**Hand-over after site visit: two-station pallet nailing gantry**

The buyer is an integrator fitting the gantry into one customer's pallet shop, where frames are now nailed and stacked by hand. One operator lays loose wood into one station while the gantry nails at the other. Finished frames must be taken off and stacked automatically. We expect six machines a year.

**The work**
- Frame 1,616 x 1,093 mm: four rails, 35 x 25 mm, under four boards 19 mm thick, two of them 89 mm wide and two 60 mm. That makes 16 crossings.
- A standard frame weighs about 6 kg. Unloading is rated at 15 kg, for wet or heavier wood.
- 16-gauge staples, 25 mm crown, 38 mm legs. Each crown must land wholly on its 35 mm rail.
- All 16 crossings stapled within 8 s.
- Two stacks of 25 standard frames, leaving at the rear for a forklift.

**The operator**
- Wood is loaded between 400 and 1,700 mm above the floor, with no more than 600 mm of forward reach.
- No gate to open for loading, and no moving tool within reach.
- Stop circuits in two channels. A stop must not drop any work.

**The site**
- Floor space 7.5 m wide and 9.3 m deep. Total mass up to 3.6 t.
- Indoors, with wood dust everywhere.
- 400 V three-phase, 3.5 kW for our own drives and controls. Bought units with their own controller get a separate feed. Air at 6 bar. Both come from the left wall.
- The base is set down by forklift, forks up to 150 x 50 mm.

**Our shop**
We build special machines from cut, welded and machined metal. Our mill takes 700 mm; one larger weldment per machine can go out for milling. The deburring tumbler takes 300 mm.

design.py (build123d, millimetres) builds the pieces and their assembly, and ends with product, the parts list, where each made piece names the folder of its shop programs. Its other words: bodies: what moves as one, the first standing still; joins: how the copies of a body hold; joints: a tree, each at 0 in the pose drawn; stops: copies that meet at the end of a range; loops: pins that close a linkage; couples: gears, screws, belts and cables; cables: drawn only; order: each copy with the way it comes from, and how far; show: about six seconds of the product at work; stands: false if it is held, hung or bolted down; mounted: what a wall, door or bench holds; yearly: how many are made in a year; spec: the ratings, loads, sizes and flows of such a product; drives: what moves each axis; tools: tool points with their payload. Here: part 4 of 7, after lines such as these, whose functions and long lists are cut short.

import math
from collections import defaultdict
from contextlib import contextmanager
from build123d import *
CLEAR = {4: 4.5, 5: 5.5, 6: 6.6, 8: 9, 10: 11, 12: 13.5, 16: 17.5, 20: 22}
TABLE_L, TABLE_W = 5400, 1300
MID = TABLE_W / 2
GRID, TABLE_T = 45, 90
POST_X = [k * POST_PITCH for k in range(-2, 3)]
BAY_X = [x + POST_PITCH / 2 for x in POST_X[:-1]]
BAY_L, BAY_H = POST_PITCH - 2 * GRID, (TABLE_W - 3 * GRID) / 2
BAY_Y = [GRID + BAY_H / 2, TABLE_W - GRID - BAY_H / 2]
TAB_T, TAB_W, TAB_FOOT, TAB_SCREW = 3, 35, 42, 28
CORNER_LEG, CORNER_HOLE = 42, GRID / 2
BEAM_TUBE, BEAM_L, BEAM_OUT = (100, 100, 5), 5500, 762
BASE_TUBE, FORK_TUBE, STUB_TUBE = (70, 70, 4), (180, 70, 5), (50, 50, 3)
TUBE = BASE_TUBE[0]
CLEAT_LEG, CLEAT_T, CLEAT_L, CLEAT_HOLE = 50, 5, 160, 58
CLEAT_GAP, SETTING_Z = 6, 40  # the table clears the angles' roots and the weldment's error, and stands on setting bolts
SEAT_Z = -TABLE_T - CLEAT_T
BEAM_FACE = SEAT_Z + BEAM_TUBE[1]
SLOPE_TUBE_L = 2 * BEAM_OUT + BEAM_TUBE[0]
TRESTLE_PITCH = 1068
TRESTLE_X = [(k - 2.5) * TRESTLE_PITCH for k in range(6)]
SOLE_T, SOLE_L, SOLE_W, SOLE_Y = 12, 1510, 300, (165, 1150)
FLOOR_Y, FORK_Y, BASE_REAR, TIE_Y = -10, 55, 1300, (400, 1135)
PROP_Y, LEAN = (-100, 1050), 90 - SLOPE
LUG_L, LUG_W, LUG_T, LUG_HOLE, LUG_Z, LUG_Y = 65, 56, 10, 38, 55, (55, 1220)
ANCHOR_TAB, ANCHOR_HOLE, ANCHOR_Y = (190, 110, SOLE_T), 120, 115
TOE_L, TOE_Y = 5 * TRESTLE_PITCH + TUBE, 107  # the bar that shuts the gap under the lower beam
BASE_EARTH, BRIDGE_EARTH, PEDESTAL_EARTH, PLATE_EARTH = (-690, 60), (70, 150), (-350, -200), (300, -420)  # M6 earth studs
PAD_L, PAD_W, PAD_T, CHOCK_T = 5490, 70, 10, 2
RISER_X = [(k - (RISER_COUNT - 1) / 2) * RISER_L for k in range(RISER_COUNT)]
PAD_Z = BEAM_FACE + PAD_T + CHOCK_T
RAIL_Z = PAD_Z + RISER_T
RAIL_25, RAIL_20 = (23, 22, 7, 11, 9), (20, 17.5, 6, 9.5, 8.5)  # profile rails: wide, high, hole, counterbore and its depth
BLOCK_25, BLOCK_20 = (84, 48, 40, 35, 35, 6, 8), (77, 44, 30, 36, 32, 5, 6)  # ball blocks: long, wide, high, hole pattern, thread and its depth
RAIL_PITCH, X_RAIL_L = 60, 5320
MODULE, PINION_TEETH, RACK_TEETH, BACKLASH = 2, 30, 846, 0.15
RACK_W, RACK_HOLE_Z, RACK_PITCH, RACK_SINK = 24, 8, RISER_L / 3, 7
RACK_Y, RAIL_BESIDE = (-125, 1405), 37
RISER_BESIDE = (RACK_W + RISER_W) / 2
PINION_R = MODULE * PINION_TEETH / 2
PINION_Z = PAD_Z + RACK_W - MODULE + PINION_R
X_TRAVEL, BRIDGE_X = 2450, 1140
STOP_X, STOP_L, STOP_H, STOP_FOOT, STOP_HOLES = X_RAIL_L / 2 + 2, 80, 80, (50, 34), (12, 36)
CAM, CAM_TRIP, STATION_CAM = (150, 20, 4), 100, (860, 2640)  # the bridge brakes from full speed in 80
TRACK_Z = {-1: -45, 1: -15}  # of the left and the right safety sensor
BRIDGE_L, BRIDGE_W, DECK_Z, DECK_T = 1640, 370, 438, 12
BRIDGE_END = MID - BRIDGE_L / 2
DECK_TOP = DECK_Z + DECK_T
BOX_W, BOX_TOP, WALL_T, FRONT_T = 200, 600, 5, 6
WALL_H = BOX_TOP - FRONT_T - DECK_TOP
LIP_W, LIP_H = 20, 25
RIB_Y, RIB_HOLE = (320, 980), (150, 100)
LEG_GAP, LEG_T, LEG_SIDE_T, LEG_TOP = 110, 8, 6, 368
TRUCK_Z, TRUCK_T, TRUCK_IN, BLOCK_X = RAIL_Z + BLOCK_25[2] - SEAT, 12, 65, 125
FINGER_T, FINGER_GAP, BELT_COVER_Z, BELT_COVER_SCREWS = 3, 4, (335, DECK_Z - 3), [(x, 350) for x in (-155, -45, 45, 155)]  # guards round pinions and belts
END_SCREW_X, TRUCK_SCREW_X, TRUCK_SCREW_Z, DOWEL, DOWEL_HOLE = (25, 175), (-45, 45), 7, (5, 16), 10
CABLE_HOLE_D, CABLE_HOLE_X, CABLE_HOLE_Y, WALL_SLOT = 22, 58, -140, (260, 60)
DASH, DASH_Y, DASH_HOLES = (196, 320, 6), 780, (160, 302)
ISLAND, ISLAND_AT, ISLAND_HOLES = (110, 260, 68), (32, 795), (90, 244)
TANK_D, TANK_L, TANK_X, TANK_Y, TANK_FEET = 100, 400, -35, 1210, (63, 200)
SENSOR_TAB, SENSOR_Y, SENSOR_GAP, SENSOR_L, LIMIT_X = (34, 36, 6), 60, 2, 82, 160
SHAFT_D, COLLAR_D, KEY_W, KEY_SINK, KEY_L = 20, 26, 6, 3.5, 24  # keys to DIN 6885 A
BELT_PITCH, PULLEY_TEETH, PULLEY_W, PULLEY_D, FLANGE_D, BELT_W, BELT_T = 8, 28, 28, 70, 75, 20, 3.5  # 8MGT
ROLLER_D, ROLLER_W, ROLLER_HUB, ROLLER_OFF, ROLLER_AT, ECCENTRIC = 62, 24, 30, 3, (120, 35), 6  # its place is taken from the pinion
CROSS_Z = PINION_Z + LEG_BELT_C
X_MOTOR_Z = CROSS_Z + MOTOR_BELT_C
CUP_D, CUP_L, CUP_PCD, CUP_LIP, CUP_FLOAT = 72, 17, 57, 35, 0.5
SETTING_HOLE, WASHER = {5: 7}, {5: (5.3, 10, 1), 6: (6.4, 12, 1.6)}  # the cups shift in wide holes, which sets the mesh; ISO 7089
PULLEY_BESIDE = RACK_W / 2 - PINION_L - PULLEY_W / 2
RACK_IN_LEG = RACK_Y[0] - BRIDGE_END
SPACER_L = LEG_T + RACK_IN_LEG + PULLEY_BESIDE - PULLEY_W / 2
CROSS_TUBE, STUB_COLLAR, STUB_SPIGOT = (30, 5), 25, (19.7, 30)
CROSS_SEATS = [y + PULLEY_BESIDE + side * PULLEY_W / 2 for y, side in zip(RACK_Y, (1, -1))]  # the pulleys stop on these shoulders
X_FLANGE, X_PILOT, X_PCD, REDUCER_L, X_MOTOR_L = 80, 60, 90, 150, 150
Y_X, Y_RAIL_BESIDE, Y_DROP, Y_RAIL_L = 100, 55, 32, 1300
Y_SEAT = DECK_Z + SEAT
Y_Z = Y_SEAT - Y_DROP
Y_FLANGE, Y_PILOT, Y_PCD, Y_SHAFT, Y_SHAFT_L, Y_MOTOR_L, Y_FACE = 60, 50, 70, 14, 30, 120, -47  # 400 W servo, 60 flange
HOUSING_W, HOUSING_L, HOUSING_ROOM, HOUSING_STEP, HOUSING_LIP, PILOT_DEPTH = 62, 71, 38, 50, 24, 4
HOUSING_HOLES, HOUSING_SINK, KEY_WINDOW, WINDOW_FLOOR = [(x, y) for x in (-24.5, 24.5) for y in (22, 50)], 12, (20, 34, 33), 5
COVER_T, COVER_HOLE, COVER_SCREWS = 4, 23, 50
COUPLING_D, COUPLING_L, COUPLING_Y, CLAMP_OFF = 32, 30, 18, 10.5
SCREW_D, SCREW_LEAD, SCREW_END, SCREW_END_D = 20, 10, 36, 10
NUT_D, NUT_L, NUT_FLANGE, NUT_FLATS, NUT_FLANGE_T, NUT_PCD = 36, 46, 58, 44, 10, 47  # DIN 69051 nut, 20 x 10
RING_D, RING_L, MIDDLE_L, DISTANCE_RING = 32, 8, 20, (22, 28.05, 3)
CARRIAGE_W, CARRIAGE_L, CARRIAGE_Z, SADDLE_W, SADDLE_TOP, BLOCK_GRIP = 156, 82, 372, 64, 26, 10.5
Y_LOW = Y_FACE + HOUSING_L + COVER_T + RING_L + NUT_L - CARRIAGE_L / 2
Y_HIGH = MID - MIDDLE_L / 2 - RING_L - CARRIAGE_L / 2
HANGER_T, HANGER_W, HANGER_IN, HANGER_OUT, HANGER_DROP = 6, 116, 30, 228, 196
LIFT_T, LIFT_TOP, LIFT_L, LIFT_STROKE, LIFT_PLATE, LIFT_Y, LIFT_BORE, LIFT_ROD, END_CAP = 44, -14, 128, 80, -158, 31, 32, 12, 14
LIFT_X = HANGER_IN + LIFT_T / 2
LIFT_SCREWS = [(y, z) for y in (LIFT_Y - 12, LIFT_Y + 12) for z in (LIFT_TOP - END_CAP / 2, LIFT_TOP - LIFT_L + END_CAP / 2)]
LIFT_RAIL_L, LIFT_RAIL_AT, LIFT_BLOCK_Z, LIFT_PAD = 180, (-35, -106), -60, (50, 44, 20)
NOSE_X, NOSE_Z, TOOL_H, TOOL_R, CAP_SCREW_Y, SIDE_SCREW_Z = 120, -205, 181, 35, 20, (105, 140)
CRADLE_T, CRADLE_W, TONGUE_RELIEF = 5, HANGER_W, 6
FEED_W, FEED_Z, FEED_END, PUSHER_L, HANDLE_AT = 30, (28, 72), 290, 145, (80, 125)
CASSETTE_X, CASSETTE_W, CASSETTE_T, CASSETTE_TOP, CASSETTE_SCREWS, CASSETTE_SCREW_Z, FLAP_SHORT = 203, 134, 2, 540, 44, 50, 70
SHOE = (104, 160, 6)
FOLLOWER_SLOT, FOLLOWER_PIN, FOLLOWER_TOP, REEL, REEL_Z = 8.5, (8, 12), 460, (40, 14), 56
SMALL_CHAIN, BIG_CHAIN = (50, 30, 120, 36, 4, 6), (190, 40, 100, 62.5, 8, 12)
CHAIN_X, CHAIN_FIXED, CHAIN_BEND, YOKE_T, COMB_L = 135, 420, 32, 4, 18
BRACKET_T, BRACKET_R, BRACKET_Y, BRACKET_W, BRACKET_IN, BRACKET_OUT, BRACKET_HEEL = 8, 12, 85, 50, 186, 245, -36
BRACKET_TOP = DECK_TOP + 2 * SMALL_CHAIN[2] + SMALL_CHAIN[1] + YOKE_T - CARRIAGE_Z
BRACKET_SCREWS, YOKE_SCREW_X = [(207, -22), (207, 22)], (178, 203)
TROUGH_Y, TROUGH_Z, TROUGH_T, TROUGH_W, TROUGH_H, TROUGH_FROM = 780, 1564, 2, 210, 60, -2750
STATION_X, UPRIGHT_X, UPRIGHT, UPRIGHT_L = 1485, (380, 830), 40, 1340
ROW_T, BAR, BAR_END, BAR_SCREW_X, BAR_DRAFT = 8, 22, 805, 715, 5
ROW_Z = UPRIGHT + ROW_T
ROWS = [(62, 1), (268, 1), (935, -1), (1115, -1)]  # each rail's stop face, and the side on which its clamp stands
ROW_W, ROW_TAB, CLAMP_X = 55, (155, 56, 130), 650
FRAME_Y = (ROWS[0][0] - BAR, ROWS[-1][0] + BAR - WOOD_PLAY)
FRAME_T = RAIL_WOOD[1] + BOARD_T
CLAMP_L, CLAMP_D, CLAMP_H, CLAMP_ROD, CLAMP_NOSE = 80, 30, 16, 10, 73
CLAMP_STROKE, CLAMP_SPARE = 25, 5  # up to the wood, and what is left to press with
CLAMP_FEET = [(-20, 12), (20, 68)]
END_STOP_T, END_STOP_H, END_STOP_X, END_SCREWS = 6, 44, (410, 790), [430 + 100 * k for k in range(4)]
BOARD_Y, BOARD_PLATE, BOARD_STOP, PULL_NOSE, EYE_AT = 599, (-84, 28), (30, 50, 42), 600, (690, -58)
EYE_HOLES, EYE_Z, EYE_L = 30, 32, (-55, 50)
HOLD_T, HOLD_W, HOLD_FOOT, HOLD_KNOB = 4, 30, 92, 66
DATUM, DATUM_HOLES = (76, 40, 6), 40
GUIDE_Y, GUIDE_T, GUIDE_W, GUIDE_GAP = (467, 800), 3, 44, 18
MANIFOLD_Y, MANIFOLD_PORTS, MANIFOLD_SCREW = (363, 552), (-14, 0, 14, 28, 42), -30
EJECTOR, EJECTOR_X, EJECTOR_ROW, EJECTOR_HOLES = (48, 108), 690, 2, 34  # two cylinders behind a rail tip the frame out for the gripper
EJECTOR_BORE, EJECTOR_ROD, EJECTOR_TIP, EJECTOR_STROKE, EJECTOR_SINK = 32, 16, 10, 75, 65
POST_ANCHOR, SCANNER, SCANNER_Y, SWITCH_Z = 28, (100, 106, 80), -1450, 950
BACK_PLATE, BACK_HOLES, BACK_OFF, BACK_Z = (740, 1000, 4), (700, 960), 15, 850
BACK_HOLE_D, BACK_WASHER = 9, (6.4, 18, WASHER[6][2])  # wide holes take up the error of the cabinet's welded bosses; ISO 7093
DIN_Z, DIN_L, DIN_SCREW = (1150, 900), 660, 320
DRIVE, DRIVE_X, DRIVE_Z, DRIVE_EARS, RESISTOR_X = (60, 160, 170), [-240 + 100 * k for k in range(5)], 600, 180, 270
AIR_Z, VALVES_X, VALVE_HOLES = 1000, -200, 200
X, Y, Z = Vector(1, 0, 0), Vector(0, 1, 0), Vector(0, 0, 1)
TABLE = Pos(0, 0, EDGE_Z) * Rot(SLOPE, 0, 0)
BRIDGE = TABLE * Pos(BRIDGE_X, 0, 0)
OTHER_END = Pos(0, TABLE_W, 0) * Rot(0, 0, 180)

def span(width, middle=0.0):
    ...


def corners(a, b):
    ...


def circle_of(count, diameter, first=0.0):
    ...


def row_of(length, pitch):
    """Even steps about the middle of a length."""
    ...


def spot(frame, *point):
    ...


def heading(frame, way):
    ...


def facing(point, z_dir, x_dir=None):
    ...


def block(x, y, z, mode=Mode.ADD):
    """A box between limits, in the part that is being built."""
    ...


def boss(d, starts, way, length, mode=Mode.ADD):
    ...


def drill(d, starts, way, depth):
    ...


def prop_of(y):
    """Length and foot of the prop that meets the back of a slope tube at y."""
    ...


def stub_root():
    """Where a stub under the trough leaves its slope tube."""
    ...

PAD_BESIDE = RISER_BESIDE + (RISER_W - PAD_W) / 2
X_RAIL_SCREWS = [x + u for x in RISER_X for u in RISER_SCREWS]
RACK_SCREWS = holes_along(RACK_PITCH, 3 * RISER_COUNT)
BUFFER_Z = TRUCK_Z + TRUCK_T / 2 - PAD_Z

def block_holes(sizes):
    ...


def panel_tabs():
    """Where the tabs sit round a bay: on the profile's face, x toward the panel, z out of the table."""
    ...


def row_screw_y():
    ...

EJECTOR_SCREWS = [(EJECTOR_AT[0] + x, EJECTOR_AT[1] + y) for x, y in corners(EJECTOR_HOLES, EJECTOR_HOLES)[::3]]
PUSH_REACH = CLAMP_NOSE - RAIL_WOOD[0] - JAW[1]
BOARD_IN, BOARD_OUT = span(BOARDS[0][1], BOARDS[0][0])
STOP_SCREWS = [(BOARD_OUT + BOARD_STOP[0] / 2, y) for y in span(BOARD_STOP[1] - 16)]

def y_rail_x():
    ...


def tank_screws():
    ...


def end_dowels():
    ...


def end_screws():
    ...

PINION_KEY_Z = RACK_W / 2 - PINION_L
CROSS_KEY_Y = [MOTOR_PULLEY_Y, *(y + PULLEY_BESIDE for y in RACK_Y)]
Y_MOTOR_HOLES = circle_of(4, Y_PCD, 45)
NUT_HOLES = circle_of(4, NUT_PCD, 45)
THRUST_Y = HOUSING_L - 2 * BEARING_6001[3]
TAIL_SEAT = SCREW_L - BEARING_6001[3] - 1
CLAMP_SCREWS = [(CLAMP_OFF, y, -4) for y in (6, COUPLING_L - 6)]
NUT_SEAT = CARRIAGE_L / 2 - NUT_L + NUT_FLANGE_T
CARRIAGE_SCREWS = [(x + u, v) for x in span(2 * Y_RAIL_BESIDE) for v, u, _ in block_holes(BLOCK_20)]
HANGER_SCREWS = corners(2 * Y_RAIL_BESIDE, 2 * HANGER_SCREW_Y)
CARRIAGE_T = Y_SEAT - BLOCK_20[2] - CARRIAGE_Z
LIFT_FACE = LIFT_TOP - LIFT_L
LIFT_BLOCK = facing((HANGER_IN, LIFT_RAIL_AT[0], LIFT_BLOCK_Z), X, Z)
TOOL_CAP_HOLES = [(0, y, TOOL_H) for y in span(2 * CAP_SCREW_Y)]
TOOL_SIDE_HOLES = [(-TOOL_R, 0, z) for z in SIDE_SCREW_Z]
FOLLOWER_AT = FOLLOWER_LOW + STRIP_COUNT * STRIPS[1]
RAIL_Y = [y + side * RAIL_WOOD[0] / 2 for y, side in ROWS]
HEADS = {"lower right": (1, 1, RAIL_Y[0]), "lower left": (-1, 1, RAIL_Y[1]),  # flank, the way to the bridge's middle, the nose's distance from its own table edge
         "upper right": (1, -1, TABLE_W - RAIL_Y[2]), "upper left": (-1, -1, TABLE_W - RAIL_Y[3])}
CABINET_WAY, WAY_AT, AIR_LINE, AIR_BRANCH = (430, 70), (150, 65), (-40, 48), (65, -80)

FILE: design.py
def make_back_plate():
    with BuildPart() as part:
        with BuildSketch():
            RectangleRounded(*BACK_PLATE[:2], 6)
            with Locations(*corners(*BACK_HOLES)):
                Circle(BACK_HOLE_D / 2, mode=Mode.SUBTRACT)
            with Locations(PLATE_EARTH):
                Circle(3, mode=Mode.SUBTRACT)
            with Locations(*((x, z - BACK_Z) for x in DRIVE_X + [RESISTOR_X] for z in span(DRIVE_EARS, DRIVE_Z)), *((x, z - BACK_Z) for x in span(2 * DIN_SCREW) for z in DIN_Z)):
                Circle(2, mode=Mode.SUBTRACT)
        extrude(amount=BACK_PLATE[2])
    return part.part


def make_din_rail():
    """EN 60715, 35 x 7.5."""
    half = [(13.5, 0), (13.5, 6.5), (17.5, 6.5), (17.5, 7.5), (12.5, 7.5), (12.5, 1)]
    with BuildPart() as part:
        with BuildSketch(Plane.YZ):
            Polygon(*half, *((-u, v) for u, v in half[::-1]), align=None)
        extrude(amount=DIN_L / 2, both=True)
        drill(CLEAR[4], [(x, 0, 0) for x in span(2 * DIN_SCREW)], Z, 1)
    return part.part


RAIL_DEVICES = {"Breaker": (54, 90, 75, 3), "Control breaker": (54, 90, 75, 3), "Contactor": (45, 80, 90, 3), "Motor starter": (45, 100, 115, 3), "Terminal row": (200, 60, 50, 14),  # wide, high, deep, terminals in a row
                "Power supply": (60, 125, 120, 4), "Fuse module": (50, 90, 100, 5), "PLC": (180, 100, 80, 16), "Safety controller": (180, 100, 115, 16)}
DRIVE_PLUGS = {"supply": 65, "logic": 39, "safety": 13, "bus": -13, "chopper": -39, "motor": -65}


def rail_device(name):
    """Clips on the top-hat rail; terminals stand along its upper and lower edge."""
    width, height, depth, ways = RAIL_DEVICES[name]
    with BuildPart() as part:
        block(span(width), span(height), (7.5, 0.6 * depth))
        block(span(width), span(0.55 * height), (7.5, depth))
        for side in (-1, 1):
            block(span(width), (side * 17.6, side * 19), (4.5, 8))
            block(span(width), (side * 16.8, side * 19), (4.5, 6.4))
        drill(4, [((k - (ways - 1) / 2) * width / ways, y, 0.6 * depth) for k in range(ways) for y in span(0.8 * height)], -Z, 5)
    return part.part


def make_breaker():
    return rail_device("Breaker")


def make_control_breaker():
    return rail_device("Control breaker")


def make_motor_starter():
    return rail_device("Motor starter")


def make_contactor():
    return rail_device("Contactor")


def make_power_supply():
    return rail_device("Power supply")


def make_fuse_module():
    return rail_device("Fuse module")


def make_plc():
    return rail_device("PLC")


def make_safety_controller():
    return rail_device("Safety controller")


def make_terminal_row():
    return rail_device("Terminal row")


def make_servo_drive():
    w, high, deep = DRIVE
    with BuildPart() as part:
        block(span(w), span(high), (0, deep))
        block(span(w - 20), span(DRIVE_EARS + 16), (0, 3))
        for x in (-22, -14, -6):
            block(span(4, x), span(high), (10, 90), Mode.SUBTRACT)
        for y in DRIVE_PLUGS.values():
            block(span(14, 10), span(20, y), (deep, deep + 14))
        drill(CLEAR[4], [(0, y, 0) for y in span(DRIVE_EARS)], Z, 3)
    return part.part


def make_braking_resistor():
    with BuildPart() as part:
        block(span(60), span(DRIVE[1]), (0, 30))
        block(span(40), span(DRIVE_EARS + 16), (0, 3))
        for x in row_of(80, 10):
            block(span(4, x), span(DRIVE[1]), (24, 30), Mode.SUBTRACT)
        drill(CLEAR[4], [(0, y, 0) for y in span(DRIVE_EARS)], Z, 3)
    return part.part


def make_air_service():
    """Lockable inlet valve, filter, regulator, oiler, branch and dump valve on one wall bracket."""
    with BuildPart() as part:
        block(span(170), span(30), (0, 4))
        block(span(120), (-60, 15), (0, 20))
        block(span(240), span(50, AIR_LINE[0]), (20, 76))
        boss(46, [(x, *AIR_LINE) for x in (-30, 30)], -Y, 150)
        boss(36, [(x, *AIR_LINE) for x in (-100, -30, 100)], Y, 70)
        boss(18, [(*AIR_BRANCH, AIR_LINE[1])], Y, 20)
        drill(CLEAR[6], [(x, 0, 0) for x in span(140)], Z, 4)
    return part.part


VALVE_X = [-65 + 26 * k for k in range(6)]


def make_clamp_valves():
    """Three valves for each station: rails, boards and ejectors."""
    with BuildPart() as part:
        block(span(VALVE_HOLES + 30), span(30), (0, 4))
        block(span(160), span(100), (0, 30))
        for x in VALVE_X:
            block(span(24, x), span(130), (30, 70))
        drill(CLEAR[6], [(x, 0, 0) for x in span(VALVE_HOLES)], Z, 4)
    return part.part


# ---------------------------------------------------------------- where each copy sits, in the order of assembly

PLACES, BODIES = defaultdict(list), defaultdict(list, frame=[])
JOINS, ORDER, JOINTS, DRIVES, STOPS, COUPLES, LOOPS, MOUNTED, CABLES = ([] for _ in range(9))
OPEN_GROUPS = [ORDER]


def triple(vector):
    return [round(v, 6) for v in vector]


def place(name, frames, body="frame"):
    """Adds copies of a piece and gives their names."""
    names = []
    for frame in frames if isinstance(frames, list) else [frames]:
        PLACES[name].append(frame)
        names.append(f"{name}-{len(PLACES[name])}")
    BODIES[body] += names
    return names


def step(names, way, travel):
    OPEN_GROUPS[-1].append({"put": names, "from": triple(way), "travel": travel})


def lay_in(names, how):
    OPEN_GROUPS[-1].append({"put": names, "in_place": how})


def fit(name, frames, body="frame", way=Z, travel=100, singly=False):
    """Places copies, which come in from a direction given in their own coordinates."""
    frames = frames if isinstance(frames, list) else [frames]
    names, batches = place(name, frames, body), defaultdict(list)
    for copy, frame in zip(names, frames):
        batches[(copy if singly else "", *(round(v, 6) + 0 for v in heading(frame, way)))].append(copy)
    for (_, *direction), batch in batches.items():
        step(batch, direction, travel)
    return names


def screws(size, length, frames, body="frame", kind="Cap", reach=None):
    """With a reach, each screw is brought in alone, sideways, before it is driven. Those that move take a thread locker."""
    name = f"{kind} screw M{size}x{length}"
    if reach is None:
        return fit(name, frames, body, travel=length + 5)
    for copy, frame in zip(place(name, frames, body), frames):
        OPEN_GROUPS[-1].append({"put": [copy], "path": [triple(heading(frame, Z) * (length + 5)), triple(reach(frame.position))]})


def washed(size, length, washer, frames, body):
    """Screws on washers, over wide holes."""
    fit(washer, frames, body, travel=10)
    screws(size, length, [frame * Pos(0, 0, WASHER[size][2]) for frame in frames], body)


def anchors(frames, width, reach=None):
    """Two anchors in each foot, beside what stands on it; with a reach, they are brought in sideways."""
    frames = [frame * Pos(x, 0, 0) for frame in frames for x in span(width + 2 * POST_ANCHOR)]
    names = place("Stand anchor", frames)
    MOUNTED.extend(names)
    if reach is None:
        return step(names, Z, 40)
    OPEN_GROUPS[-1].extend({"put": [name], "path": [triple(Z * 40), triple(reach)]} for name in names)


def on(frame, points, way=Z):
    """Frames at points of another, with z along a direction."""
    return [frame * facing(point, way) for point in points]


def join(names, others, how):
    JOINS.extend([name, other, how] for name in names for other in others)


@contextmanager
def group(name, way, travel):
    """What is built aside, and then goes in as one."""
    OPEN_GROUPS.append([])
    yield
    ORDER.append({"group": name, "steps": OPEN_GROUPS.pop()})
    step(["@" + name], way, travel)


def joint(name, kind, parent, frame, axis, limits=None, **words):
    """A joint and the body that it moves have the same name."""
    JOINTS.append({"name": name, "type": kind, "on": parent, "moves": name, "at": triple(frame.position), "axis": triple(heading(frame, axis)), **({"range": list(limits)} if limits else {}), **words})


def drive(name, by, rated, peak, speed, **words):
    DRIVES.append({"joint": name, "by": by, "rated": rated, "peak": peak, "speed": speed, **words})


def air_slide(name, parent, frame, axis, limits, pair, newtons, speed, presses=None, **words):
    """A cylinder's stroke; its piston meets the end caps, unless its jaw presses the work first."""
    joint(name, "slide", parent, frame, axis, limits, **words)
    drive(name, pair, newtons, newtons, speed)
    STOPS.extend({"joint": name, "at": at, "between": between} for at, between in zip(limits, (pair, presses or pair)))


def t_nuts(frames, travel):
    """Nuts that are slid along their slots, the way of their own x."""
    return fit("T-nut", frames, way=X, travel=travel)


OUT, UPHILL = heading(TABLE, Z), heading(TABLE, Y)
STANDING, REARWARD = Rot(0, -90, 0), Rot(0, 0, 90)
ENDS = {1: BRIDGE, -1: BRIDGE * OTHER_END}
HALVES = [(station * STATION_X, side) for station in (-1, 1) for side in (-1, 1)]
TILTS = ["left work", "right work"]
WORK = [place("Frame", TABLE * Pos(x, 0, ROW_Z), body)[0] for x, body in zip(span(2 * STATION_X), TILTS)]


def released(station):
    """The joint values at which a station's clamps are open."""
    return {**{f"rail clamp {8 * station + k + 1}": -CLAMP_STROKE for k in range(8)}, **{f"board clamp {2 * station + k + 1}": -CLAMP_STROKE for k in range(2)}}


def work_tilt():
    """How far the ejectors tip a frame, which turns about its boards' lower ends."""
    along, up = RAIL_Y[EJECTOR_ROW] - EJECTOR_TIP / 2 - FRAME_Y[0], EJECTOR_STROKE - 1 - FRAME_T
    return math.degrees(math.atan2(up, along) + math.asin(FRAME_T / math.hypot(along, up)))


def work_pivot(station):
    return TABLE * Pos(span(2 * STATION_X)[station], FRAME_Y[0], ROW_Z + FRAME_T)


def lay_base():
    lean = Vector(0, -math.sin(math.radians(LEAN)), math.cos(math.radians(LEAN)))
    level = SOLE_T + TUBE / 2
    with group("base", Z, 300):
        soles = fit("Sole plate", [Pos(0, y, 0) for y in SOLE_Y])
        floors, slopes = [], []
        for k, x in enumerate(TRESTLE_X):
            middle = k in (2, 3)
            floor = fit("Fork tube" if middle else "Floor tube", Pos(x, FORK_Y if middle else FLOOR_Y, level) * REARWARD)
            floors += floor
            join(floor, soles if middle else [], "weld")  # MIG fillets throughout the base
            props = [fit(name, facing((x, prop_of(y)[1], SOLE_T + TUBE), -X, lean), way=X)[0] for name, y in zip(("Front prop", "Rear prop"), PROP_Y)]
            slope = fit("Slope tube", TABLE * Pos(x, MID - SLOPE_TUBE_L / 2, SEAT_Z - TUBE / 2) * REARWARD)
            slopes += slope
            join(props, floor + slope, "weld")
        for k, x in enumerate(TRESTLE_X[:-1]):
            if k != 2:
                start = x + (FORK_TUBE[0] if k == 3 else TUBE) / 2
                join(fit("Inner tie" if k in (1, 3) else "Outer tie", [Pos(start, y, level) for y in TIE_Y]), floors[k:k + 2], "weld")
        beams = fit("Beam", [TABLE * Pos(-BEAM_L / 2, y, SEAT_Z + BEAM_TUBE[1] / 2) for y in span(2 * BEAM_OUT, MID)])
        join(beams, slopes, "weld")
        for beam, y in zip(beams, RACK_Y):
            join(fit("Rail pad", TABLE * Pos(0, y + PAD_BESIDE, BEAM_FACE)), [beam], "weld")
        for name, x, track in (("Station cam", sum(STATION_CAM) / 2, 1), ("Limit cam", X_TRAVEL - CAM_TRIP - LIMIT_X + CAM[0] / 2, -1)):  # one sensor on: in its station; both: past the limit
            join(fit(name, [TABLE * facing((side * x, MID + BEAM_OUT + BEAM_TUBE[0] / 2, TRACK_Z[side * track]), Y, X) for side in (-1, 1)]), beams[1:], "weld")
        for slope, frames in zip(slopes, cleats()):
            join(fit("Cleat", frames), [slope], "weld")
        for k in range(3):
            stub = fit("Trough stub", Pos(TRESTLE_X[k], *stub_root()) * facing((0, 0, 0), X, Y), way=X)
            join(stub, [slopes[k]] + fit("Trough", Pos(TROUGH_FROM + (k + 0.5) * TRESTLE_PITCH, TROUGH_Y, TROUGH_Z) * Rot(0, 0, -90)), "weld")
        join(fit("Toe bar", Pos(-TOE_L / 2, TOE_Y, SOLE_T + TUBE + STUB_TUBE[1] / 2), way=-Y, travel=200), floors, "weld")
        lugs = []
        for k in (0, 1, 4, 5):
            frames = [Pos(TRESTLE_X[k], y, LUG_Z) * Rot(0, 0, 180 * (k % 2)) * Pos(TUBE / 2, 0, 0) for y in LUG_Y]
            join(fit("Jack lug", frames, way=X), [floors[k]], "weld")
            lugs += [frame * Pos(LUG_HOLE, 0, 0) for frame in frames]
        tabs = [Pos(side * TRESTLE_X[-1], ANCHOR_Y, 0) * Rot(0, 0, 90 - 90 * side) for side in (-1, 1)]
        soles += fit("Anchor tab", tabs, way=-Z)
        for tab, floor in zip(soles[2:], (floors[0], floors[-1])):
            join([tab], [floor], "weld")
        for lug in lugs:
            with group(f"jack {len(PLACES['Jack bolt']) + 1}", -Z, 120):
                fit("Jack bolt", lug * Pos(0, 0, 10 - LUG_Z) * Rot(180, 0, 0))
                fit("Jack nut", lug * Pos(0, 0, -14.8))
        fit("Jack nut", [lug * Pos(0, 0, LUG_T) for lug in lugs])
    holes = [Pos(x, y + v, 0) for y in SOLE_Y for x, v in corners(SOLE_L - 70, SOLE_W - 90) if abs(y + v - 650) > 500]
    holes += [tab * Pos(ANCHOR_HOLE, 0, 0) for tab in tabs]
    MOUNTED.extend(soles + place("Base anchor", holes))
    for anchor_copy, hole in zip(MOUNTED[len(soles):], holes):
        ORDER.append({"put": [anchor_copy], "path": [triple(Z * 40), triple(Y * math.copysign(400, hole.position.Y - MID))]})
    fit("Earth stud", Pos(0, SOLE_Y[1], SOLE_T) * Pos(BASE_EARTH), travel=20)
    for lower, _ in cleats():
        seat = lower * facing((0, 0, SETTING_Z), -Y)
        with group(f"setting bolt {len(PLACES['Setting bolt']) + 1}", -UPHILL, 15):
            fit("Setting bolt", seat * Pos(0, 0, 25 - CLEAT_T - CLEAT_GAP))
            fit("Setting nut", seat, way=-Z, travel=25)


def cleats():
    """For each trestle, the cleats under and over the table; at the ends they stand flush with its corners."""
    limit = (TABLE_L - CLEAT_L) / 2
    return [[TABLE * end * Pos(way * max(-limit, min(limit, x)), -CLEAT_T - CLEAT_GAP, SEAT_Z) for way, end in ((1, Pos()), (-1, OTHER_END))] for x in TRESTLE_X]


def cleat_screws():
    holes = [frame * Pos(x, CLEAT_T + CLEAT_GAP + GRID / 2, 0) for pair in cleats() for frame in pair for x in span(2 * CLEAT_HOLE)]
    return [hole.position for hole in holes if abs(hole.position.X) < TRESTLE_X[-1] - TUBE]


def lay_x_guides():
    for k, y in enumerate(RACK_Y):
        chock = place("Rail chock", TABLE * Pos(0, y + RISER_BESIDE, PAD_Z - CHOCK_T))
        lay_in(chock, "poured")
        join(chock, [f"Rail pad-{k + 1}"], "glue")
        fit("Rail riser", [TABLE * Pos(x, y + RISER_BESIDE, PAD_Z) for x in RISER_X], singly=True)
        rail = TABLE * Pos(0, y + RAIL_BESIDE, RAIL_Z)
        fit("X rail", rail)
        screws(6, 40, on(rail, [(x, 0, RAIL_25[1] - RAIL_25[4]) for x in X_RAIL_SCREWS]))
        fit("Rack", TABLE * Pos(0, y, PAD_Z))
        screws(6, 25, on(TABLE, [(x, y - RACK_W / 2 + RACK_SINK, PAD_Z + RACK_HOLE_Z) for x in RACK_SCREWS], -Y))
        fit("X block", [rail * Pos(x, 0, 0) for x in span(2 * BLOCK_X, BRIDGE_X)], "bridge", X, 1750, singly=True)
        blocks = [TABLE * Pos(0, y + RISER_BESIDE, PAD_Z) * Rot(0, 0, turn) * Pos(STOP_X, 0, 0) for turn in (180, 0)]
        fit("Stop block", blocks)
        screws(10, 45, [frame * Pos(x, 0, STOP_FOOT[1]) for frame in blocks for x in STOP_HOLES])
        fit("Buffer", [frame * facing((X_TRAVEL + BRIDGE_W / 2 - STOP_X, 0, BUFFER_Z), -X) for frame in blocks], way=-Z, travel=120)
        fit("Buffer nut", [frame * facing((STOP_L, 0, BUFFER_Z), X) for frame in blocks], travel=50)
    joint("bridge", "slide", "frame", BRIDGE * Pos(0, RACK_Y[0] + RAIL_BESIDE, RAIL_Z + 15), X, span(2 * X_TRAVEL, -BRIDGE_X))
    STOPS.extend({"joint": "bridge", "at": side * X_TRAVEL - BRIDGE_X, "between": [truck, buffer]} for side, truck, buffer in ((-1, "Truck-1", "Buffer-1"), (1, "Truck-2", "Buffer-2")))


def lay_table():
    """Each profile takes its T-nuts on the bench."""
    centre = -TABLE_T / 2
    tabs = [TABLE * Pos(x, y, -TABLE_T) * tab for x in BAY_X for y in BAY_Y for tab in panel_tabs()]
    brackets = [TABLE * facing((x + side * BAY_L / 2, MID + up * GRID / 2, -GRID / 2), up * Y, -side * X) for x in BAY_X for side in (-1, 1) for up in (-1, 1)]
    holds = [TABLE * Pos(station + side * x, y, 0) * Rot(0, 0, 90 + 90 * side) for station, side in HALVES for x in UPRIGHT_X for y in span(TABLE_W - GRID, MID)]
    datums = [TABLE * Pos(station - UPRIGHT_X[1] - (UPRIGHT + DATUM[0]) / 2, y, 0) for station in span(2 * STATION_X) for y in span(TABLE_W - GRID, MID)]
    seats = [(spot(tab, 0, 0, 1.5 * GRID), heading(tab, X)) for tab in tabs]
    seats += [(spot(frame, *at), heading(frame, way)) for frame in brackets for at, way in (((0, 0, CORNER_HOLE), X), ((CORNER_HOLE, 0, 0), Z))]
    seats += [(spot(frame, HOLD_KNOB, 0, 0), OUT) for frame in holds] + [(spot(frame, x, 0, 0), OUT) for frame in datums for x in span(DATUM_HOLES)]
    seats += [(point + OUT * CLEAT_T, -OUT) for point in cleat_screws()]

    def with_nuts(name, frame, length, width):
        with group(f"{name.lower()} {len(PLACES[name]) + 1}", OUT, 200):
            fit(name, frame)
            local = [((frame.inverse() * Pos(point)).position, point, way) for point, way in seats]
            t_nuts([facing(point, way, heading(frame, X)) for at, point, way in local if abs(at.X) < length / 2 - 5 and abs(at.Y) < width / 2 + 0.1], length + 20)

    with group("table", OUT, 300):
        for x in POST_X:
            with_nuts("Table post", TABLE * Pos(x, MID, centre) * REARWARD, TABLE_W - 2 * GRID, 2 * GRID)
        for x in BAY_X:
            with_nuts("Middle member", TABLE * Pos(x, MID, centre), BAY_L, GRID)
        for y in span(TABLE_W - GRID, MID):
            with_nuts("Long member", TABLE * Pos(0, y, centre), TABLE_L, GRID)
        for y, way in ((0, -Y), (TABLE_W, Y)):
            screws(10, 70, on(TABLE, [(x + u, y, -GRID / 2) for x in POST_X for u in span(GRID)], way), kind="Button")
        fit("Corner bracket", brackets, way=Y)
        screws(8, 14, [frame * facing(at, way) for frame in brackets for at, way in (((TAB_T, 0, CORNER_HOLE), X), ((CORNER_HOLE, 0, TAB_T), Z))], kind="Button")
        fit("Panel", [TABLE * Pos(x, y, -TABLE_T) for x in BAY_X for y in BAY_Y], way=-Z)
        fit("Panel tab", tabs, way=-Z)
        screws(8, 14, [tab * facing((TAB_T, 0, 1.5 * GRID), X) for tab in tabs], kind="Button")
        fit("Panel screw", [tab * facing((TAB_SCREW, 0, -TAB_T), -Z) for tab in tabs], travel=20)
    screws(8, 16, [facing(point, -OUT) for point in cleat_screws()], reach=lambda point: Y * 1600 - Z * point.Z / 2)
    fit("Datum plate", datums)
    screws(8, 16, [frame * Pos(x, 0, DATUM[2]) for frame in datums for x in span(DATUM_HOLES)], kind="Button")
    return holds


def lay_ejector(k, plate, cylinder):
    """It goes on with its row plate."""
    name, station = f"ejector {k + 1}", k // 2
    with group(name, OUT, 200):
        step(place("Row plate", plate), OUT, 100)
        pair = place("Ejector cylinder", cylinder) + place("Ejector rod", cylinder, name)
        step(pair, -OUT, 50)
        holes = [spot(plate, x, y, 0) - OUT * (ROW_T / 2 + EJECTOR[1] - EJECTOR_SINK) for x, y in EJECTOR_SCREWS]
        fit("Cap screw M5x50", [facing(hole, -OUT) for hole in holes], travel=130)
    air_slide(name, "frame", cylinder, Z, (0, EJECTOR_STROKE), pair, 480, 150, after=released(station))
    if k % 2:
        joint(TILTS[station], "hinge", "frame", work_pivot(station), X, (0, round(work_tilt(), 2)), lifts_off=True, after=released(station))


def lay_fixtures(holds):
    for k, (station, side) in enumerate(HALVES):
        half = TABLE * Pos(station, 0, 0)
        inner, outer = (side * x for x in UPRIGHT_X)

        def nuts_on(x, z, places):
            return [half * facing((x, y, z), Z, Y) for y in places]

        ends = list(span(TABLE_W - GRID, MID))
        manifolds = [half * facing((inner - side * UPRIGHT / 2, y, UPRIGHT / 2), -side * X, Y) for y in MANIFOLD_Y]
        with group(f"inner upright {k + 1}", OUT, 100):
            fit("Upright", half * Pos(inner, MID, UPRIGHT / 2) * REARWARD)
            t_nuts(nuts_on(inner, UPRIGHT, row_screw_y() + ends) + [frame * Pos(MANIFOLD_SCREW, 0, 0) for frame in manifolds], UPRIGHT_L + 20)
            fit("Manifold", manifolds)
            screws(8, 30, [frame * Pos(MANIFOLD_SCREW, 0, 20) for frame in manifolds])
        with group(f"outer upright {k + 1}", OUT, 100):
            fit("Upright", half * Pos(outer, MID, UPRIGHT / 2) * REARWARD)
            t_nuts(nuts_on(outer, UPRIGHT, row_screw_y()), UPRIGHT_L + 20)
        for row, (y, up) in enumerate(ROWS):
            plate = half * facing((0, y, UPRIGHT + ROW_T / 2), Z * side * up, X * side)
            if row == EJECTOR_ROW:
                lay_ejector(k, plate, half * Pos(side * EJECTOR_X, RAIL_Y[row], UPRIGHT))
            else:
                step(place("Row plate", plate), OUT, 100)
            fit("Stop bar" if side * up > 0 else "Mirrored stop bar", half * Pos(0, y - up * BAR / 2, ROW_Z + BAR / 2) * Rot(0, 0, 90 - 90 * side))
            screws(8, 40, half * Pos(inner, y - up * BAR / 2, ROW_Z + BAR))
            screws(8, 30, half * Pos(side * BAR_SCREW_X, y - up * BAR / 2, ROW_Z + BAR))
            clamp = half * Pos(side * CLAMP_X, y + up * CLAMP_NOSE, ROW_Z) * Rot(0, 0, 90 - 90 * up)
            with group(f"rail clamp {4 * k + row + 1}", OUT, 100):
                name = f"rail clamp {4 * k + row + 1}"
                pair = place("Clamp cylinder", clamp) + place("Clamp rod", clamp, name)
                step(pair, OUT, 100)
                jaw = fit("Clamp jaw", clamp * facing((0, -PUSH_REACH, CLAMP_H), -Y, X), name, travel=20)
            screws(5, 12, [clamp * Pos(x, v, 5) for x, v in CLAMP_FEET])
            air_slide(name, "frame", clamp * Pos(0, 0, CLAMP_H), -Y, (-CLAMP_STROKE, 0), pair, 265, 100, jaw + [WORK[k // 2]])  # 6 bar, less the spring
        board = half * Pos(0, BOARD_Y, ROW_Z) * Rot(0, 0, 90 - 90 * side)
        step(place("Board plate", half * Pos(0, BOARD_Y, UPRIGHT + ROW_T * (side < 0)) * Rot(0, 90 - 90 * side, 0)), OUT, 100)
        screws(8, 18, board * Pos(UPRIGHT_X[0], 0, 0), kind="Button")
        name, pull = f"board clamp {k + 1}", board * Pos(PULL_NOSE, 0, 0) * Rot(0, 0, -90)
        with group(name, OUT, 100):
            pair = place("Pull cylinder", pull) + place("Pull rod", pull, name)
            step(pair, OUT, 100)
            fit("Board stop", board * Pos(BOARD_OUT, 0, 0), way=-X, travel=150)
            jaw = fit("Board jaw", board * Pos(BOARD_IN, 0, 2), name, -X, 20)
        screws(5, 12, [pull * Pos(x, v, 5) for x, v in CLAMP_FEET])
        screws(5, 50, [board * Pos(x, v, BOARD_STOP[2]) for x, v in STOP_SCREWS])
        air_slide(name, "frame", pull * Pos(0, 0, CLAMP_H), Y, (-CLAMP_STROKE, 0), pair, 215, 100, jaw + [WORK[k // 2]])
        eye = half * Pos(side * EYE_AT[0], BOARD_Y + EYE_AT[1], ROW_Z) * Rot(0, 0, 90 - 90 * side)
        fit("Board eye", eye)
        screws(5, 12, [eye * Pos(0, y, 5) for y in span(EYE_HOLES)])
        top = ROW_Z + UPRIGHT
        with group(f"side stop {k + 1}", OUT, 100):
            fit("Side stop", half * Pos(outer, MID, ROW_Z + UPRIGHT / 2) * REARWARD)
            t_nuts(nuts_on(outer, top, list(GUIDE_Y) + ends), UPRIGHT_L + 20)
        screws(8, 60, [half * Pos(outer, y, top) for y in row_screw_y()], kind="Button")
        guides = [half * Pos(outer, y, top) * Rot(0, 0, 90 - 90 * side) for y in GUIDE_Y]
        fit("Board guide", guides)
        screws(8, 14, [frame * Pos(0, 0, GUIDE_T) for frame in guides], kind="Button")
        for name, frames, height in (("Low hold", holds[4 * k:4 * k + 2], UPRIGHT), ("High hold", holds[4 * k + 2:4 * k + 4], top)):
            fit(name, frames)
            screws(8, 14, [frame * Pos(0, 0, height + HOLD_T) for frame in frames], kind="Button")
            fit("Ring knob", [frame * Pos(HOLD_KNOB, 0, HOLD_T) for frame in frames], travel=20)
        for y, up in ROWS[::3]:
            back = y - up * (BAR + END_STOP_T)
            step(place("End stop", half * facing((0, back + up * END_STOP_T / 2, ROW_Z), -side * Y, side * X)), OUT, 100)
            screws(8, 20, [half * facing((side * x, back, ROW_Z + BAR / 2), -up * Y) for x in END_SCREWS])
            fit("Star knob", half * facing((side * CLAMP_X, back, ROW_Z + BAR / 2), -up * Y), travel=25)


def lay_bridge_body():
    """Welded on the bench, with MIG fillets."""
    level = DECK_TOP + WALL_H / 2
    deck = fit("Deck", BRIDGE * Pos(0, MID, DECK_Z), "bridge")
    walls = fit("Box wall", [BRIDGE * facing((x, MID, level), X, Y) for x in span(BOX_W - WALL_T)], "bridge", Y, 200)
    join(walls, deck, "weld")
    join(fit("Box rib", [BRIDGE * facing((0, y, level), -Y, X) for y in RIB_Y], "bridge", Y, 200), walls, "weld")
    join(fit("Box front", BRIDGE * Pos(0, MID, BOX_TOP - FRONT_T), "bridge"), walls, "weld")
    join(fit("Deck lip", [BRIDGE * Pos(x, MID, DECK_TOP + LIP_H / 2) * REARWARD for x in span(BRIDGE_W - LIP_W)], "bridge"), deck, "weld")
    tabs = [end * Pos(0, SENSOR_Y, DECK_Z) * Rot(0, 0, turn) * Pos(BRIDGE_W / 2, 0, 0) for end in ENDS.values() for turn in (0, 180)]
    join(fit("Sensor tab", tabs, "bridge", X), deck, "weld")
    for end, rack in zip(ENDS.values(), RACK_Y):
        sides = fit("Leg side", [end * facing((x, BRIDGE_END, TRUCK_Z + TRUCK_T), X, Y) for x in span(BRIDGE_W - LEG_SIDE_T)], "bridge", -Y)
        web = fit("Leg web", end * facing((0, BRIDGE_END + LEG_GAP + LEG_T, 0), -Y, X), "bridge", -Y, 400)
        trucks = fit("Truck", [BRIDGE * Pos(x, rack - RACK_IN_LEG, TRUCK_Z) for x in span(2 * BLOCK_X)], "bridge", -Z, 200)
        join(sides, deck + web, "weld")
        join(trucks, web, "weld")
        JOINS.extend([truck, side, "weld"] for truck, side in zip(trucks, sides if rack < MID else sides[::-1]))
        guards = fit("Finger guard", [BRIDGE * facing((x, rack, 0), X, Y) for x in span(2 * TRUCK_IN + 3 * FINGER_T)], "bridge", -Y)
        JOINS.extend([guard, truck, "weld"] for guard, truck in zip(guards, trucks))
    join(fit("Grommet", [BRIDGE * Pos(x, MID + y, DECK_TOP) for x, y in corners(2 * CABLE_HOLE_X, 2 * (MID - CABLE_HOLE_Y))], "bridge", travel=15), deck, "press")
    for wall, side in zip(walls, (-1, 1)):
        join(fit("Slot grommet", BRIDGE * facing((side * BOX_W / 2, MID, level), side * X, Y), "bridge", travel=10), [wall], "press")
    return tabs

def lay_y_axis(name):
    flank, inward, nose = HEADS[name]
    axis = ENDS[inward] * Pos(flank * inward * Y_X, 0, Y_Z)
    housing, along, screw = axis * Pos(0, Y_FACE, 0), facing((0, 0, 0), Y, X), f"{name} screw"
    carriage, body = axis * Pos(0, nose, CARRIAGE_Z - Y_Z), f"{name} carriage"
    forward, tail = heading(axis, Y), SCREW_END + TAIL_SEAT
    with group(f"{name} drive", -forward, 1000):
        pair = place("Ball screw", housing * Pos(0, SCREW_END, 0) * along, screw) + place("Ball nut", axis * Pos(0, nose + NUT_SEAT, 0), body)
        step(pair, OUT, 100)
        fit("Carriage", carriage, body, Y, 700)
        screws(6, 20, on(axis, [(x, nose + NUT_SEAT - NUT_FLANGE_T, z) for x, z in NUT_HOLES], -Y), body)
        rings = fit("Bumper ring", housing * Pos(0, HOUSING_L + COVER_T + 0.5, 0) * along, screw, -Z)
        rings += fit("Bumper ring", axis * Pos(0, MID - MIDDLE_L / 2 - RING_L, 0) * along, screw)
        bearing = place("Tail bearing inner", housing * Pos(0, tail, 0) * along, screw) + place("Tail bearing outer", housing * Pos(0, tail, 0) * along, "bridge")
        step(bearing, forward, 20)
        fit("Bearing cover", housing * Pos(0, HOUSING_L, 0) * along, "bridge", -Z)
        thrust = place("Thrust pair inner", housing * Pos(0, THRUST_Y, 0) * along, screw) + place("Thrust pair outer", housing * Pos(0, THRUST_Y, 0) * along, "bridge")
        step(thrust, -forward, 60)
        join(rings + bearing[:1] + thrust[:1], pair[:1], "press")
        fit("Lock nut", housing * Pos(0, THRUST_Y - 6, 0) * along, screw, -Z, 30)
        fit("Motor housing", housing, "bridge", -Y)
        screws(4, 12, on(housing, [(x, HOUSING_L + COVER_T, z) for x, z in corners(COVER_SCREWS, COVER_SCREWS)], Y), "bridge")
        coupling = fit("Coupling", housing * Pos(0, COUPLING_Y, 0), screw, -Y, 60)
        join(coupling, pair[:1], "clamp")
        screws(4, 12, on(housing * Pos(0, COUPLING_Y, 0), CLAMP_SCREWS[1:], -Z), screw)
    screws(5, 60, on(housing, [(x, y, HOUSING_SINK - Y_DROP) for x, y in HOUSING_HOLES], -Z), "bridge")
    screws(5, 16, on(carriage, [(x, y, CARRIAGE_T - BLOCK_GRIP) for x, y in CARRIAGE_SCREWS], -Z), body)
    limits = (Y_LOW - nose, Y_HIGH - nose)
    joint(body, "slide", "bridge", axis * Pos(0, nose, 0), Y, limits)
    joint(screw, "hinge", "bridge", housing * Pos(0, THRUST_Y + 8, 0), Y)
    COUPLES.append({"follows": screw, "drive": body, "ratio": -360 / SCREW_LEAD, "between": pair, "unit": True})
    STOPS.extend({"joint": body, "at": at, "between": [pair[1], ring]} for at, ring in zip(limits, rings))
    return housing, coupling


def lay_y_motor(name, housing, coupling):
    """It goes in through the end plate's window."""
    (flank, inward, _), screw = HEADS[name], f"{name} screw"
    flange = housing * facing((0, 0, 0), -Y, -flank * inward * X)
    motor = place("Y motor", flange, "bridge") + place("Y rotor", flange, screw)
    step(motor, heading(housing, -Y), 200)
    fit("Cap screw M5x16", on(housing, [(x, -7, z) for x, z in Y_MOTOR_HOLES], -Y), "bridge", travel=160)
    screws(4, 12, on(housing * Pos(0, COUPLING_Y, 0), CLAMP_SCREWS[:1], -Z), screw)
    join(coupling, motor[1:], "clamp")
    drive(f"{name} carriage", motor, 700, 2100, 500, brake=True)  # 1.27 N m on a 10 mm lead


def head_frame(name):
    """x outward, z = 0 at the carriage's underside; and the sign of y toward the bridge's middle."""
    flank, inward, nose = HEADS[name]
    return BRIDGE * Pos(0, nose if inward > 0 else TABLE_W - nose, CARRIAGE_Z) * Rot(0, 0, 90 - 90 * flank), flank * inward


def lay_head(name):
    (head, hand), body, lift = head_frame(name), f"{name} carriage", f"{name} lift"
    flank, inward, nose = HEADS[name]
    fit("Hanger", head, body, -Z)
    screws(6, 16, on(head, [(Y_X + x, y, -HANGER_T) for x, y in HANGER_SCREWS], -Z), body)
    run = ENDS[inward] * Pos(flank * inward * CHAIN_X, CHAIN_BEND + nose / 2, DECK_TOP) * REARWARD
    fit(f"{name.capitalize()} chain", run, "bridge", travel=300)  # it is pinned to its moving end and rolls with it
    screws(5, 14, on(run, [(CHAIN_FIXED - 12 - CHAIN_BEND - nose / 2, y, SMALL_CHAIN[5]) for y in span(24)]), "bridge")
    fit("Chain end", head * Pos(CHAIN_X, hand * BRACKET_Y, BRACKET_TOP), body)
    fit("Chain bracket" if hand > 0 else "Mirrored bracket", head, body, X)
    screws(5, 12, on(head, [(x, y, -HANGER_T) for x, y in BRACKET_SCREWS], -Z), body)
    screws(5, 20, on(head, [(x, hand * BRACKET_Y, BRACKET_TOP + BRACKET_T) for x in YOKE_SCREW_X]), body)
    rail = head * facing((HANGER_IN, *LIFT_RAIL_AT), X, Z)
    fit("Lift rail", rail, body, travel=40)
    screws(5, 14, on(rail, [(x, 0, RAIL_20[1] - RAIL_20[4]) for x in row_of(LIFT_RAIL_L, RAIL_PITCH)]), body)
    cylinder = head * Pos(LIFT_X, LIFT_Y, LIFT_FACE)
    pair = place("Lift cylinder", cylinder, body) + place("Lift rod", cylinder, lift)
    step(pair, -OUT, 200)
    screws(6, 16, on(head, [(HANGER_IN - HANGER_T, y, z) for y, z in LIFT_SCREWS], -X), body)
    tool, guide = head * Pos(NOSE_X, 0, NOSE_Z), head * LIFT_BLOCK
    with group(f"{name} tool", -OUT, 650):
        fit("Lift block", guide, lift)
        fit("Lift pad", guide * Pos(0, 0, BLOCK_20[2]), lift)
        fit("Cradle", head, lift, X)
        screws(5, 30, on(guide, [(x, y, z + LIFT_PAD[2] + CRADLE_T) for x, y, z in block_holes(BLOCK_20)]), lift, "Button")
        stapler = place("Stapler", tool, lift)
        step(stapler + place("Air handle", tool * Pos(0, 0, HANDLE_AT[1]) * Rot(90 - 90 * hand, 0, 0), lift)
             + place("Feed cylinder", tool * Pos(FEED_END, 0, sum(FEED_Z) / 2), lift) + place("Trigger valve", tool * Pos(96, 0, FEED_Z[1]), lift), heading(head, X), 100)
        screws(6, 16, on(tool, [(x, y, z + CRADLE_T) for x, y, z in TOOL_CAP_HOLES]), lift)
        screws(6, 16, on(tool, [(x - CRADLE_T, y, z) for x, y, z in TOOL_SIDE_HOLES], -X), lift, "Button")
        tray = tool * Pos(CASSETTE_X, 0, 0) * Rot(0, 0, 90 - 90 * flank) * facing((0, -FEED_W / 2 - CASSETTE_T, 0), Y, X)
        with group(f"{name} cassette", heading(tray, -Y), 100):
            cassette = fit("Cassette", tray, lift)
            join(cassette, fit("Cassette shoe", tray, lift, -Z), "weld")  # TIG
        screws(6, 18, on(tray, [(x, -CASSETTE_SCREW_Z, -SHOE[2]) for x in span(2 * CASSETTE_SCREWS)], -Z), lift)
        lay_follower(name, tray, cassette, stapler)
    screws(8, 16, head * facing((LIFT_X, LIFT_Y, LIFT_PLATE - CRADLE_T), -Z), lift)
    air_slide(lift, body, guide * Pos(0, 0, RAIL_20[1] / 2), -X, (0, LIFT_STROKE), pair, 480, 300)  # the nose meets a board 5 before the end


TRAYS = {}


def lay_follower(name, tray, cassette, stapler):
    lift, body, TRAYS[name] = f"{name} lift", f"{name} follower", tray
    fit("Spring reel", tray * facing((0, -REEL_Z, -SHOE[2]), -Z), lift, travel=20)
    strips = fit("Staple strips", tray * Pos(0, -FEED_Z[1], CASSETTE_T), lift, -Y, CASSETTE_TOP)
    join(strips, cassette + stapler, "rests")
    at = tray * Pos(0, -FOLLOWER_AT, CASSETTE_T)
    follower = fit("Follower", at, body, -Y, CASSETTE_TOP - FOLLOWER_AT + 30)
    pin = fit("Follower pin", at * Rot(180, 0, 0), body, travel=30)
    limits = (0, FOLLOWER_TOP - FOLLOWER_AT)  # it follows further down as the strips are used
    joint(body, "slide", lift, at, -Y, limits, holds_by="hand")
    STOPS.extend({"joint": body, "at": at, "between": between} for at, between in zip(limits, (follower + strips, pin + cassette)))


def shaft_frame(y, z, turn=0.0):
    """z along the bridge; x, where the keys are, out of the table."""
    return BRIDGE * facing((0, y, z), Y, Z) * Rot(0, 0, turn)


PINION_TURN = math.degrees(BRIDGE_X / PINION_R) % (360 / PINION_TEETH)


def lay_pulley(frame, body, way, travel=80):
    pulley = fit("Plain pulley" if body == "cross shaft" else "Pulley", frame, body, way, travel)
    fit("Set screw", frame * facing((-SHAFT_D / 2 - 12, 0, 0), -X), body, travel=30)
    return pulley


def belt_frame(end):
    """A leg belt's place: x from the pinion to the cross shaft, y toward its roller, z up the slope."""
    return shaft_frame(RACK_Y[end] + PULLEY_BESIDE, PINION_Z)


def lay_roller(end):
    """On the drive plate, or on the upper leg's web; turning its stud tightens the belt."""
    name, gap = ("lower roller", "upper roller")[end], ROLLER_OFF + ROLLER_W / 2
    frame = belt_frame(end) * Pos(*ROLLER_AT, -gap)
    pair = place("Roller stud", frame, "bridge") + place("Tension roller", frame * Pos(0, 0, ROLLER_OFF), name)
    step(pair, UPHILL, 30)
    fit("Roller nut", frame * facing((ECCENTRIC, 0, -LEG_T), -Z), "bridge", travel=20)
    joint(name, "hinge", "bridge", frame * Pos(0, 0, gap), Z)
    COUPLES.append({"follows": name, "drive": ("lower pinion", "upper pinion")[end], "between": [pair[1], f"Pulley-{end + 1}"], "belt": f"Leg belt-{end + 1}", "crossed": True})


def lay_bearing(frame, body, shaft):
    """A bearing in its cup, pushed on the shaft from outside a plate."""
    with group(f"bearing cup {len(PLACES['Bearing cup']) + 1}", heading(frame, Z), 70):
        fit("Bearing cup", frame, "bridge")
        rings = place("Shaft bearing inner", frame, body) + place("Shaft bearing outer", frame, "bridge")
        step(rings, heading(frame, -Z), 30)
    join(rings[:1], shaft, "press")
    washed(5, 25, "Cup washer", [frame * Pos(x, y, CUP_L) for x, y in circle_of(4, CUP_PCD, 45)], "bridge")


def lay_x_shafts():
    for end in ENDS.values():
        cover = end * facing((0, BRIDGE_END + LEG_GAP + LEG_T + FINGER_T, 0), -Y, X)
        fit("Belt cover", cover, "bridge", -Y, 120)
        screws(5, 10, on(cover, [(x, z, 0) for x, z in BELT_COVER_SCREWS], -Z), "bridge", "Button")
    with group("cross shaft", -UPHILL, 1800):
        tube_copy = fit("Cross shaft", shaft_frame(CROSS_SEATS[0] + STUB_COLLAR, CROSS_Z), "cross shaft")
        stubs = [fit(name, shaft_frame(y, CROSS_Z) * Rot(turn, 0, 0), "cross shaft", travel=40) for name, y, turn in zip(("Drive stub", "Tail stub"), CROSS_SEATS, (180, 0))]
        join(stubs[0] + stubs[1], tube_copy, "weld")  # TIG, between centres
        fit("Short key", [shaft_frame(y, CROSS_Z) for y in CROSS_KEY_Y[1:]], "cross shaft", X, 20)
        upper_pulleys = lay_pulley(shaft_frame(CROSS_KEY_Y[1], CROSS_Z), "cross shaft", -Z)
    upper_pulleys += lay_pulley(shaft_frame(CROSS_KEY_Y[2], CROSS_Z), "cross shaft", Z, 150)
    joint("cross shaft", "hinge", "bridge", shaft_frame(MID, CROSS_Z), Z)
    shafts = []  # 28 teeth on the pulleys against 30 on the pinions square the bridge in steps of 0.45; the upper rack's holes take the rest
    for name, y, end, driver in zip(("lower pinion", "upper pinion"), RACK_Y, ENDS.values(), upper_pulleys):
        frame = shaft_frame(y, PINION_Z, PINION_TURN)
        with group(name, heading(end, -Y), 200):
            shaft = fit("Pinion shaft", frame, name)
            fit("Long key", frame * Pos(0, 0, PINION_KEY_Z), name, X, 20)
            pinion = fit("Pinion", frame, name, -Z)
            pulley = lay_pulley(frame * Pos(0, 0, PULLEY_BESIDE), name, -Z)
            fit("Shaft spacer", frame * Pos(0, 0, PULLEY_BESIDE - PULLEY_W / 2 - SPACER_L), name, -Z, 40)
        lay_bearing(end * facing((0, BRIDGE_END + LEG_GAP + LEG_T, PINION_Z), Y, X), name, shaft)
        belt_copy = place("Leg belt", shaft_frame(y + PULLEY_BESIDE, PINION_Z), "bridge")
        lay_in(belt_copy, "wound")  # a closed belt, slid slack over the plain pulley before its roller goes on
        joint(name, "hinge", "bridge", frame, Z)
        if y < MID:
            COUPLES.append({"follows": name, "drive": "bridge", "ratio": math.degrees(1 / PINION_R), "between": pinion + ["Rack-1"]})
            COUPLES.append({"follows": "cross shaft", "drive": name, "between": [driver] + pulley, "belt": belt_copy[0]})
        else:
            COUPLES.append({"follows": name, "drive": "cross shaft", "between": pulley + [driver], "belt": belt_copy[0]})
        shafts.append((name, shaft))
    lay_roller(1)
    return stubs, shafts


ISLAND_FRAME = BRIDGE * Pos(*ISLAND_AT, BOX_TOP + DASH[2])
HOME_Z, LIMIT_IN = CARRIAGE_Z + BRACKET_T + SENSOR_GAP, BRIDGE_L / 2 - BEAM_OUT - BEAM_TUBE[0] / 2 - CAM[2] - SENSOR_GAP


def lay_bridge():
    with group("bridge", OUT, 300):
        tabs = lay_bridge_body()
        for x in y_rail_x():
            rail = BRIDGE * facing((x, MID, Y_SEAT), -Z, Y)
            fit("Y rail", rail, "bridge", travel=50)
            screws(5, 16, on(rail, [(y, 0, RAIL_20[1] - RAIL_20[4]) for y in row_of(Y_RAIL_L, 2 * RAIL_PITCH)]), "bridge")
        middles = [BRIDGE * Pos(x, MID, Y_Z) for x in span(2 * Y_X)]
        for frame in middles:
            with group(f"middle block {len(PLACES['Middle block']) + 1}", -OUT, 100):
                holder = fit("Middle block", frame, "bridge")
                join(fit("Distance ring", frame * facing((0, -DISTANCE_RING[2] / 2, 0), Y), "bridge", travel=20), holder, "press")
        screws(5, 60, [frame * facing((x, 0, HOUSING_SINK - Y_DROP), -Z) for frame in middles for x, _ in HOUSING_HOLES[::2]], "bridge")
        axes = {}
        for name, (flank, inward, nose) in HEADS.items():
            fit("Y block", [ENDS[inward] * facing((x, nose, Y_SEAT), -Z, Y) for x in span(2 * Y_RAIL_BESIDE, flank * inward * Y_X)], f"{name} carriage", -X, nose + 250)
            axes[name] = lay_y_axis(name)
        stubs, shafts = lay_x_shafts()
        for name in HEADS:
            lay_head(name)
        fit("Sensor", [tab * Pos(SENSOR_TAB[0] / 2, 0, HOME_Z - DECK_Z) for tab in tabs], "bridge")
        fit("Lock nut", [tab * Pos(SENSOR_TAB[0] / 2, 0, SENSOR_TAB[2]) for tab in tabs], "bridge", travel=25)
        fit("Receiver", BRIDGE * Pos(TANK_X, TANK_Y, DECK_TOP), "bridge", Y, 500)
        screws(6, 14, on(BRIDGE, [(x, y, DECK_TOP + 4) for x, y in tank_screws()]), "bridge")
        dash = BRIDGE * Pos(0, DASH_Y, BOX_TOP)
        fit("Dash plate", dash, "bridge")
        screws(5, 12, on(dash, [(x, y, DASH[2]) for x, y in corners(*DASH_HOLES)]), "bridge", "Button")
        step(place("Valve island", ISLAND_FRAME, "bridge") + place("Fitting row", ISLAND_FRAME * Pos(-ISLAND[0] / 2, 0, 0), "bridge"), OUT, 100)
        screws(4, 10, on(ISLAND_FRAME, [(x, y, 5) for x, y in corners(*ISLAND_HOLES)]), "bridge")
    for y, way in zip(RACK_Y, (-UPHILL, UPHILL)):
        holes = [(x + u, y + RAIL_BESIDE + v, TRUCK_Z + TRUCK_T) for x in span(2 * BLOCK_X) for u, v, _ in block_holes(BLOCK_25)]
        screws(6, 18, on(BRIDGE, sorted(holes, key=lambda hole: abs(hole[1] - MID))), "bridge", reach=lambda point: way * 200)
    gearmotor = place_x_motor()
    for plate, end, (name, shaft), cross in zip(("Drive plate", "Head plate"), ENDS.values(), shafts, stubs):
        face = end * facing((0, BRIDGE_END, 0), -Y, X)
        dowels = fit("Plate dowel", [face * Pos(x, z, 1 - DOWEL_HOLE) for x, z in end_dowels()], "bridge", travel=20)
        JOINS.extend([dowel, truck, "press"] for dowel, truck in zip(dowels, ("Truck-1", "Truck-2") if plate == "Drive plate" else ("Truck-4", "Truck-3")))
        with group(plate.lower(), heading(face, Z), 100):
            fit(plate, face, "bridge")
            if plate == "Drive plate":
                lay_roller(0)
        screws(6, 20, on(face, [(x, z, LEG_T) for x, z in end_screws()]), "bridge")
        lay_bearing(face * Pos(0, PINION_Z, LEG_T), name, shaft)
        lay_bearing(face * Pos(0, CROSS_Z, LEG_T), "cross shaft", cross)
        for head, (_, inward, _) in HEADS.items():
            if ENDS[inward] is end:
                lay_y_motor(head, *axes[head])
        if plate == "Drive plate":
            lay_x_belt(face, gearmotor)
        else:
            lay_head_plate(face)


REDUCER, X_MOTOR = shaft_frame(BRIDGE_END, X_MOTOR_Z), shaft_frame(BRIDGE_END + REDUCER_L, X_MOTOR_Z)


def place_x_motor():
    unit = place("Reducer", REDUCER, "bridge") + place("Reducer output", REDUCER, "reducer output") + place("X motor", X_MOTOR, "bridge") + place("X rotor", X_MOTOR, "x rotor")
    step(unit, -UPHILL, 400)
    return unit
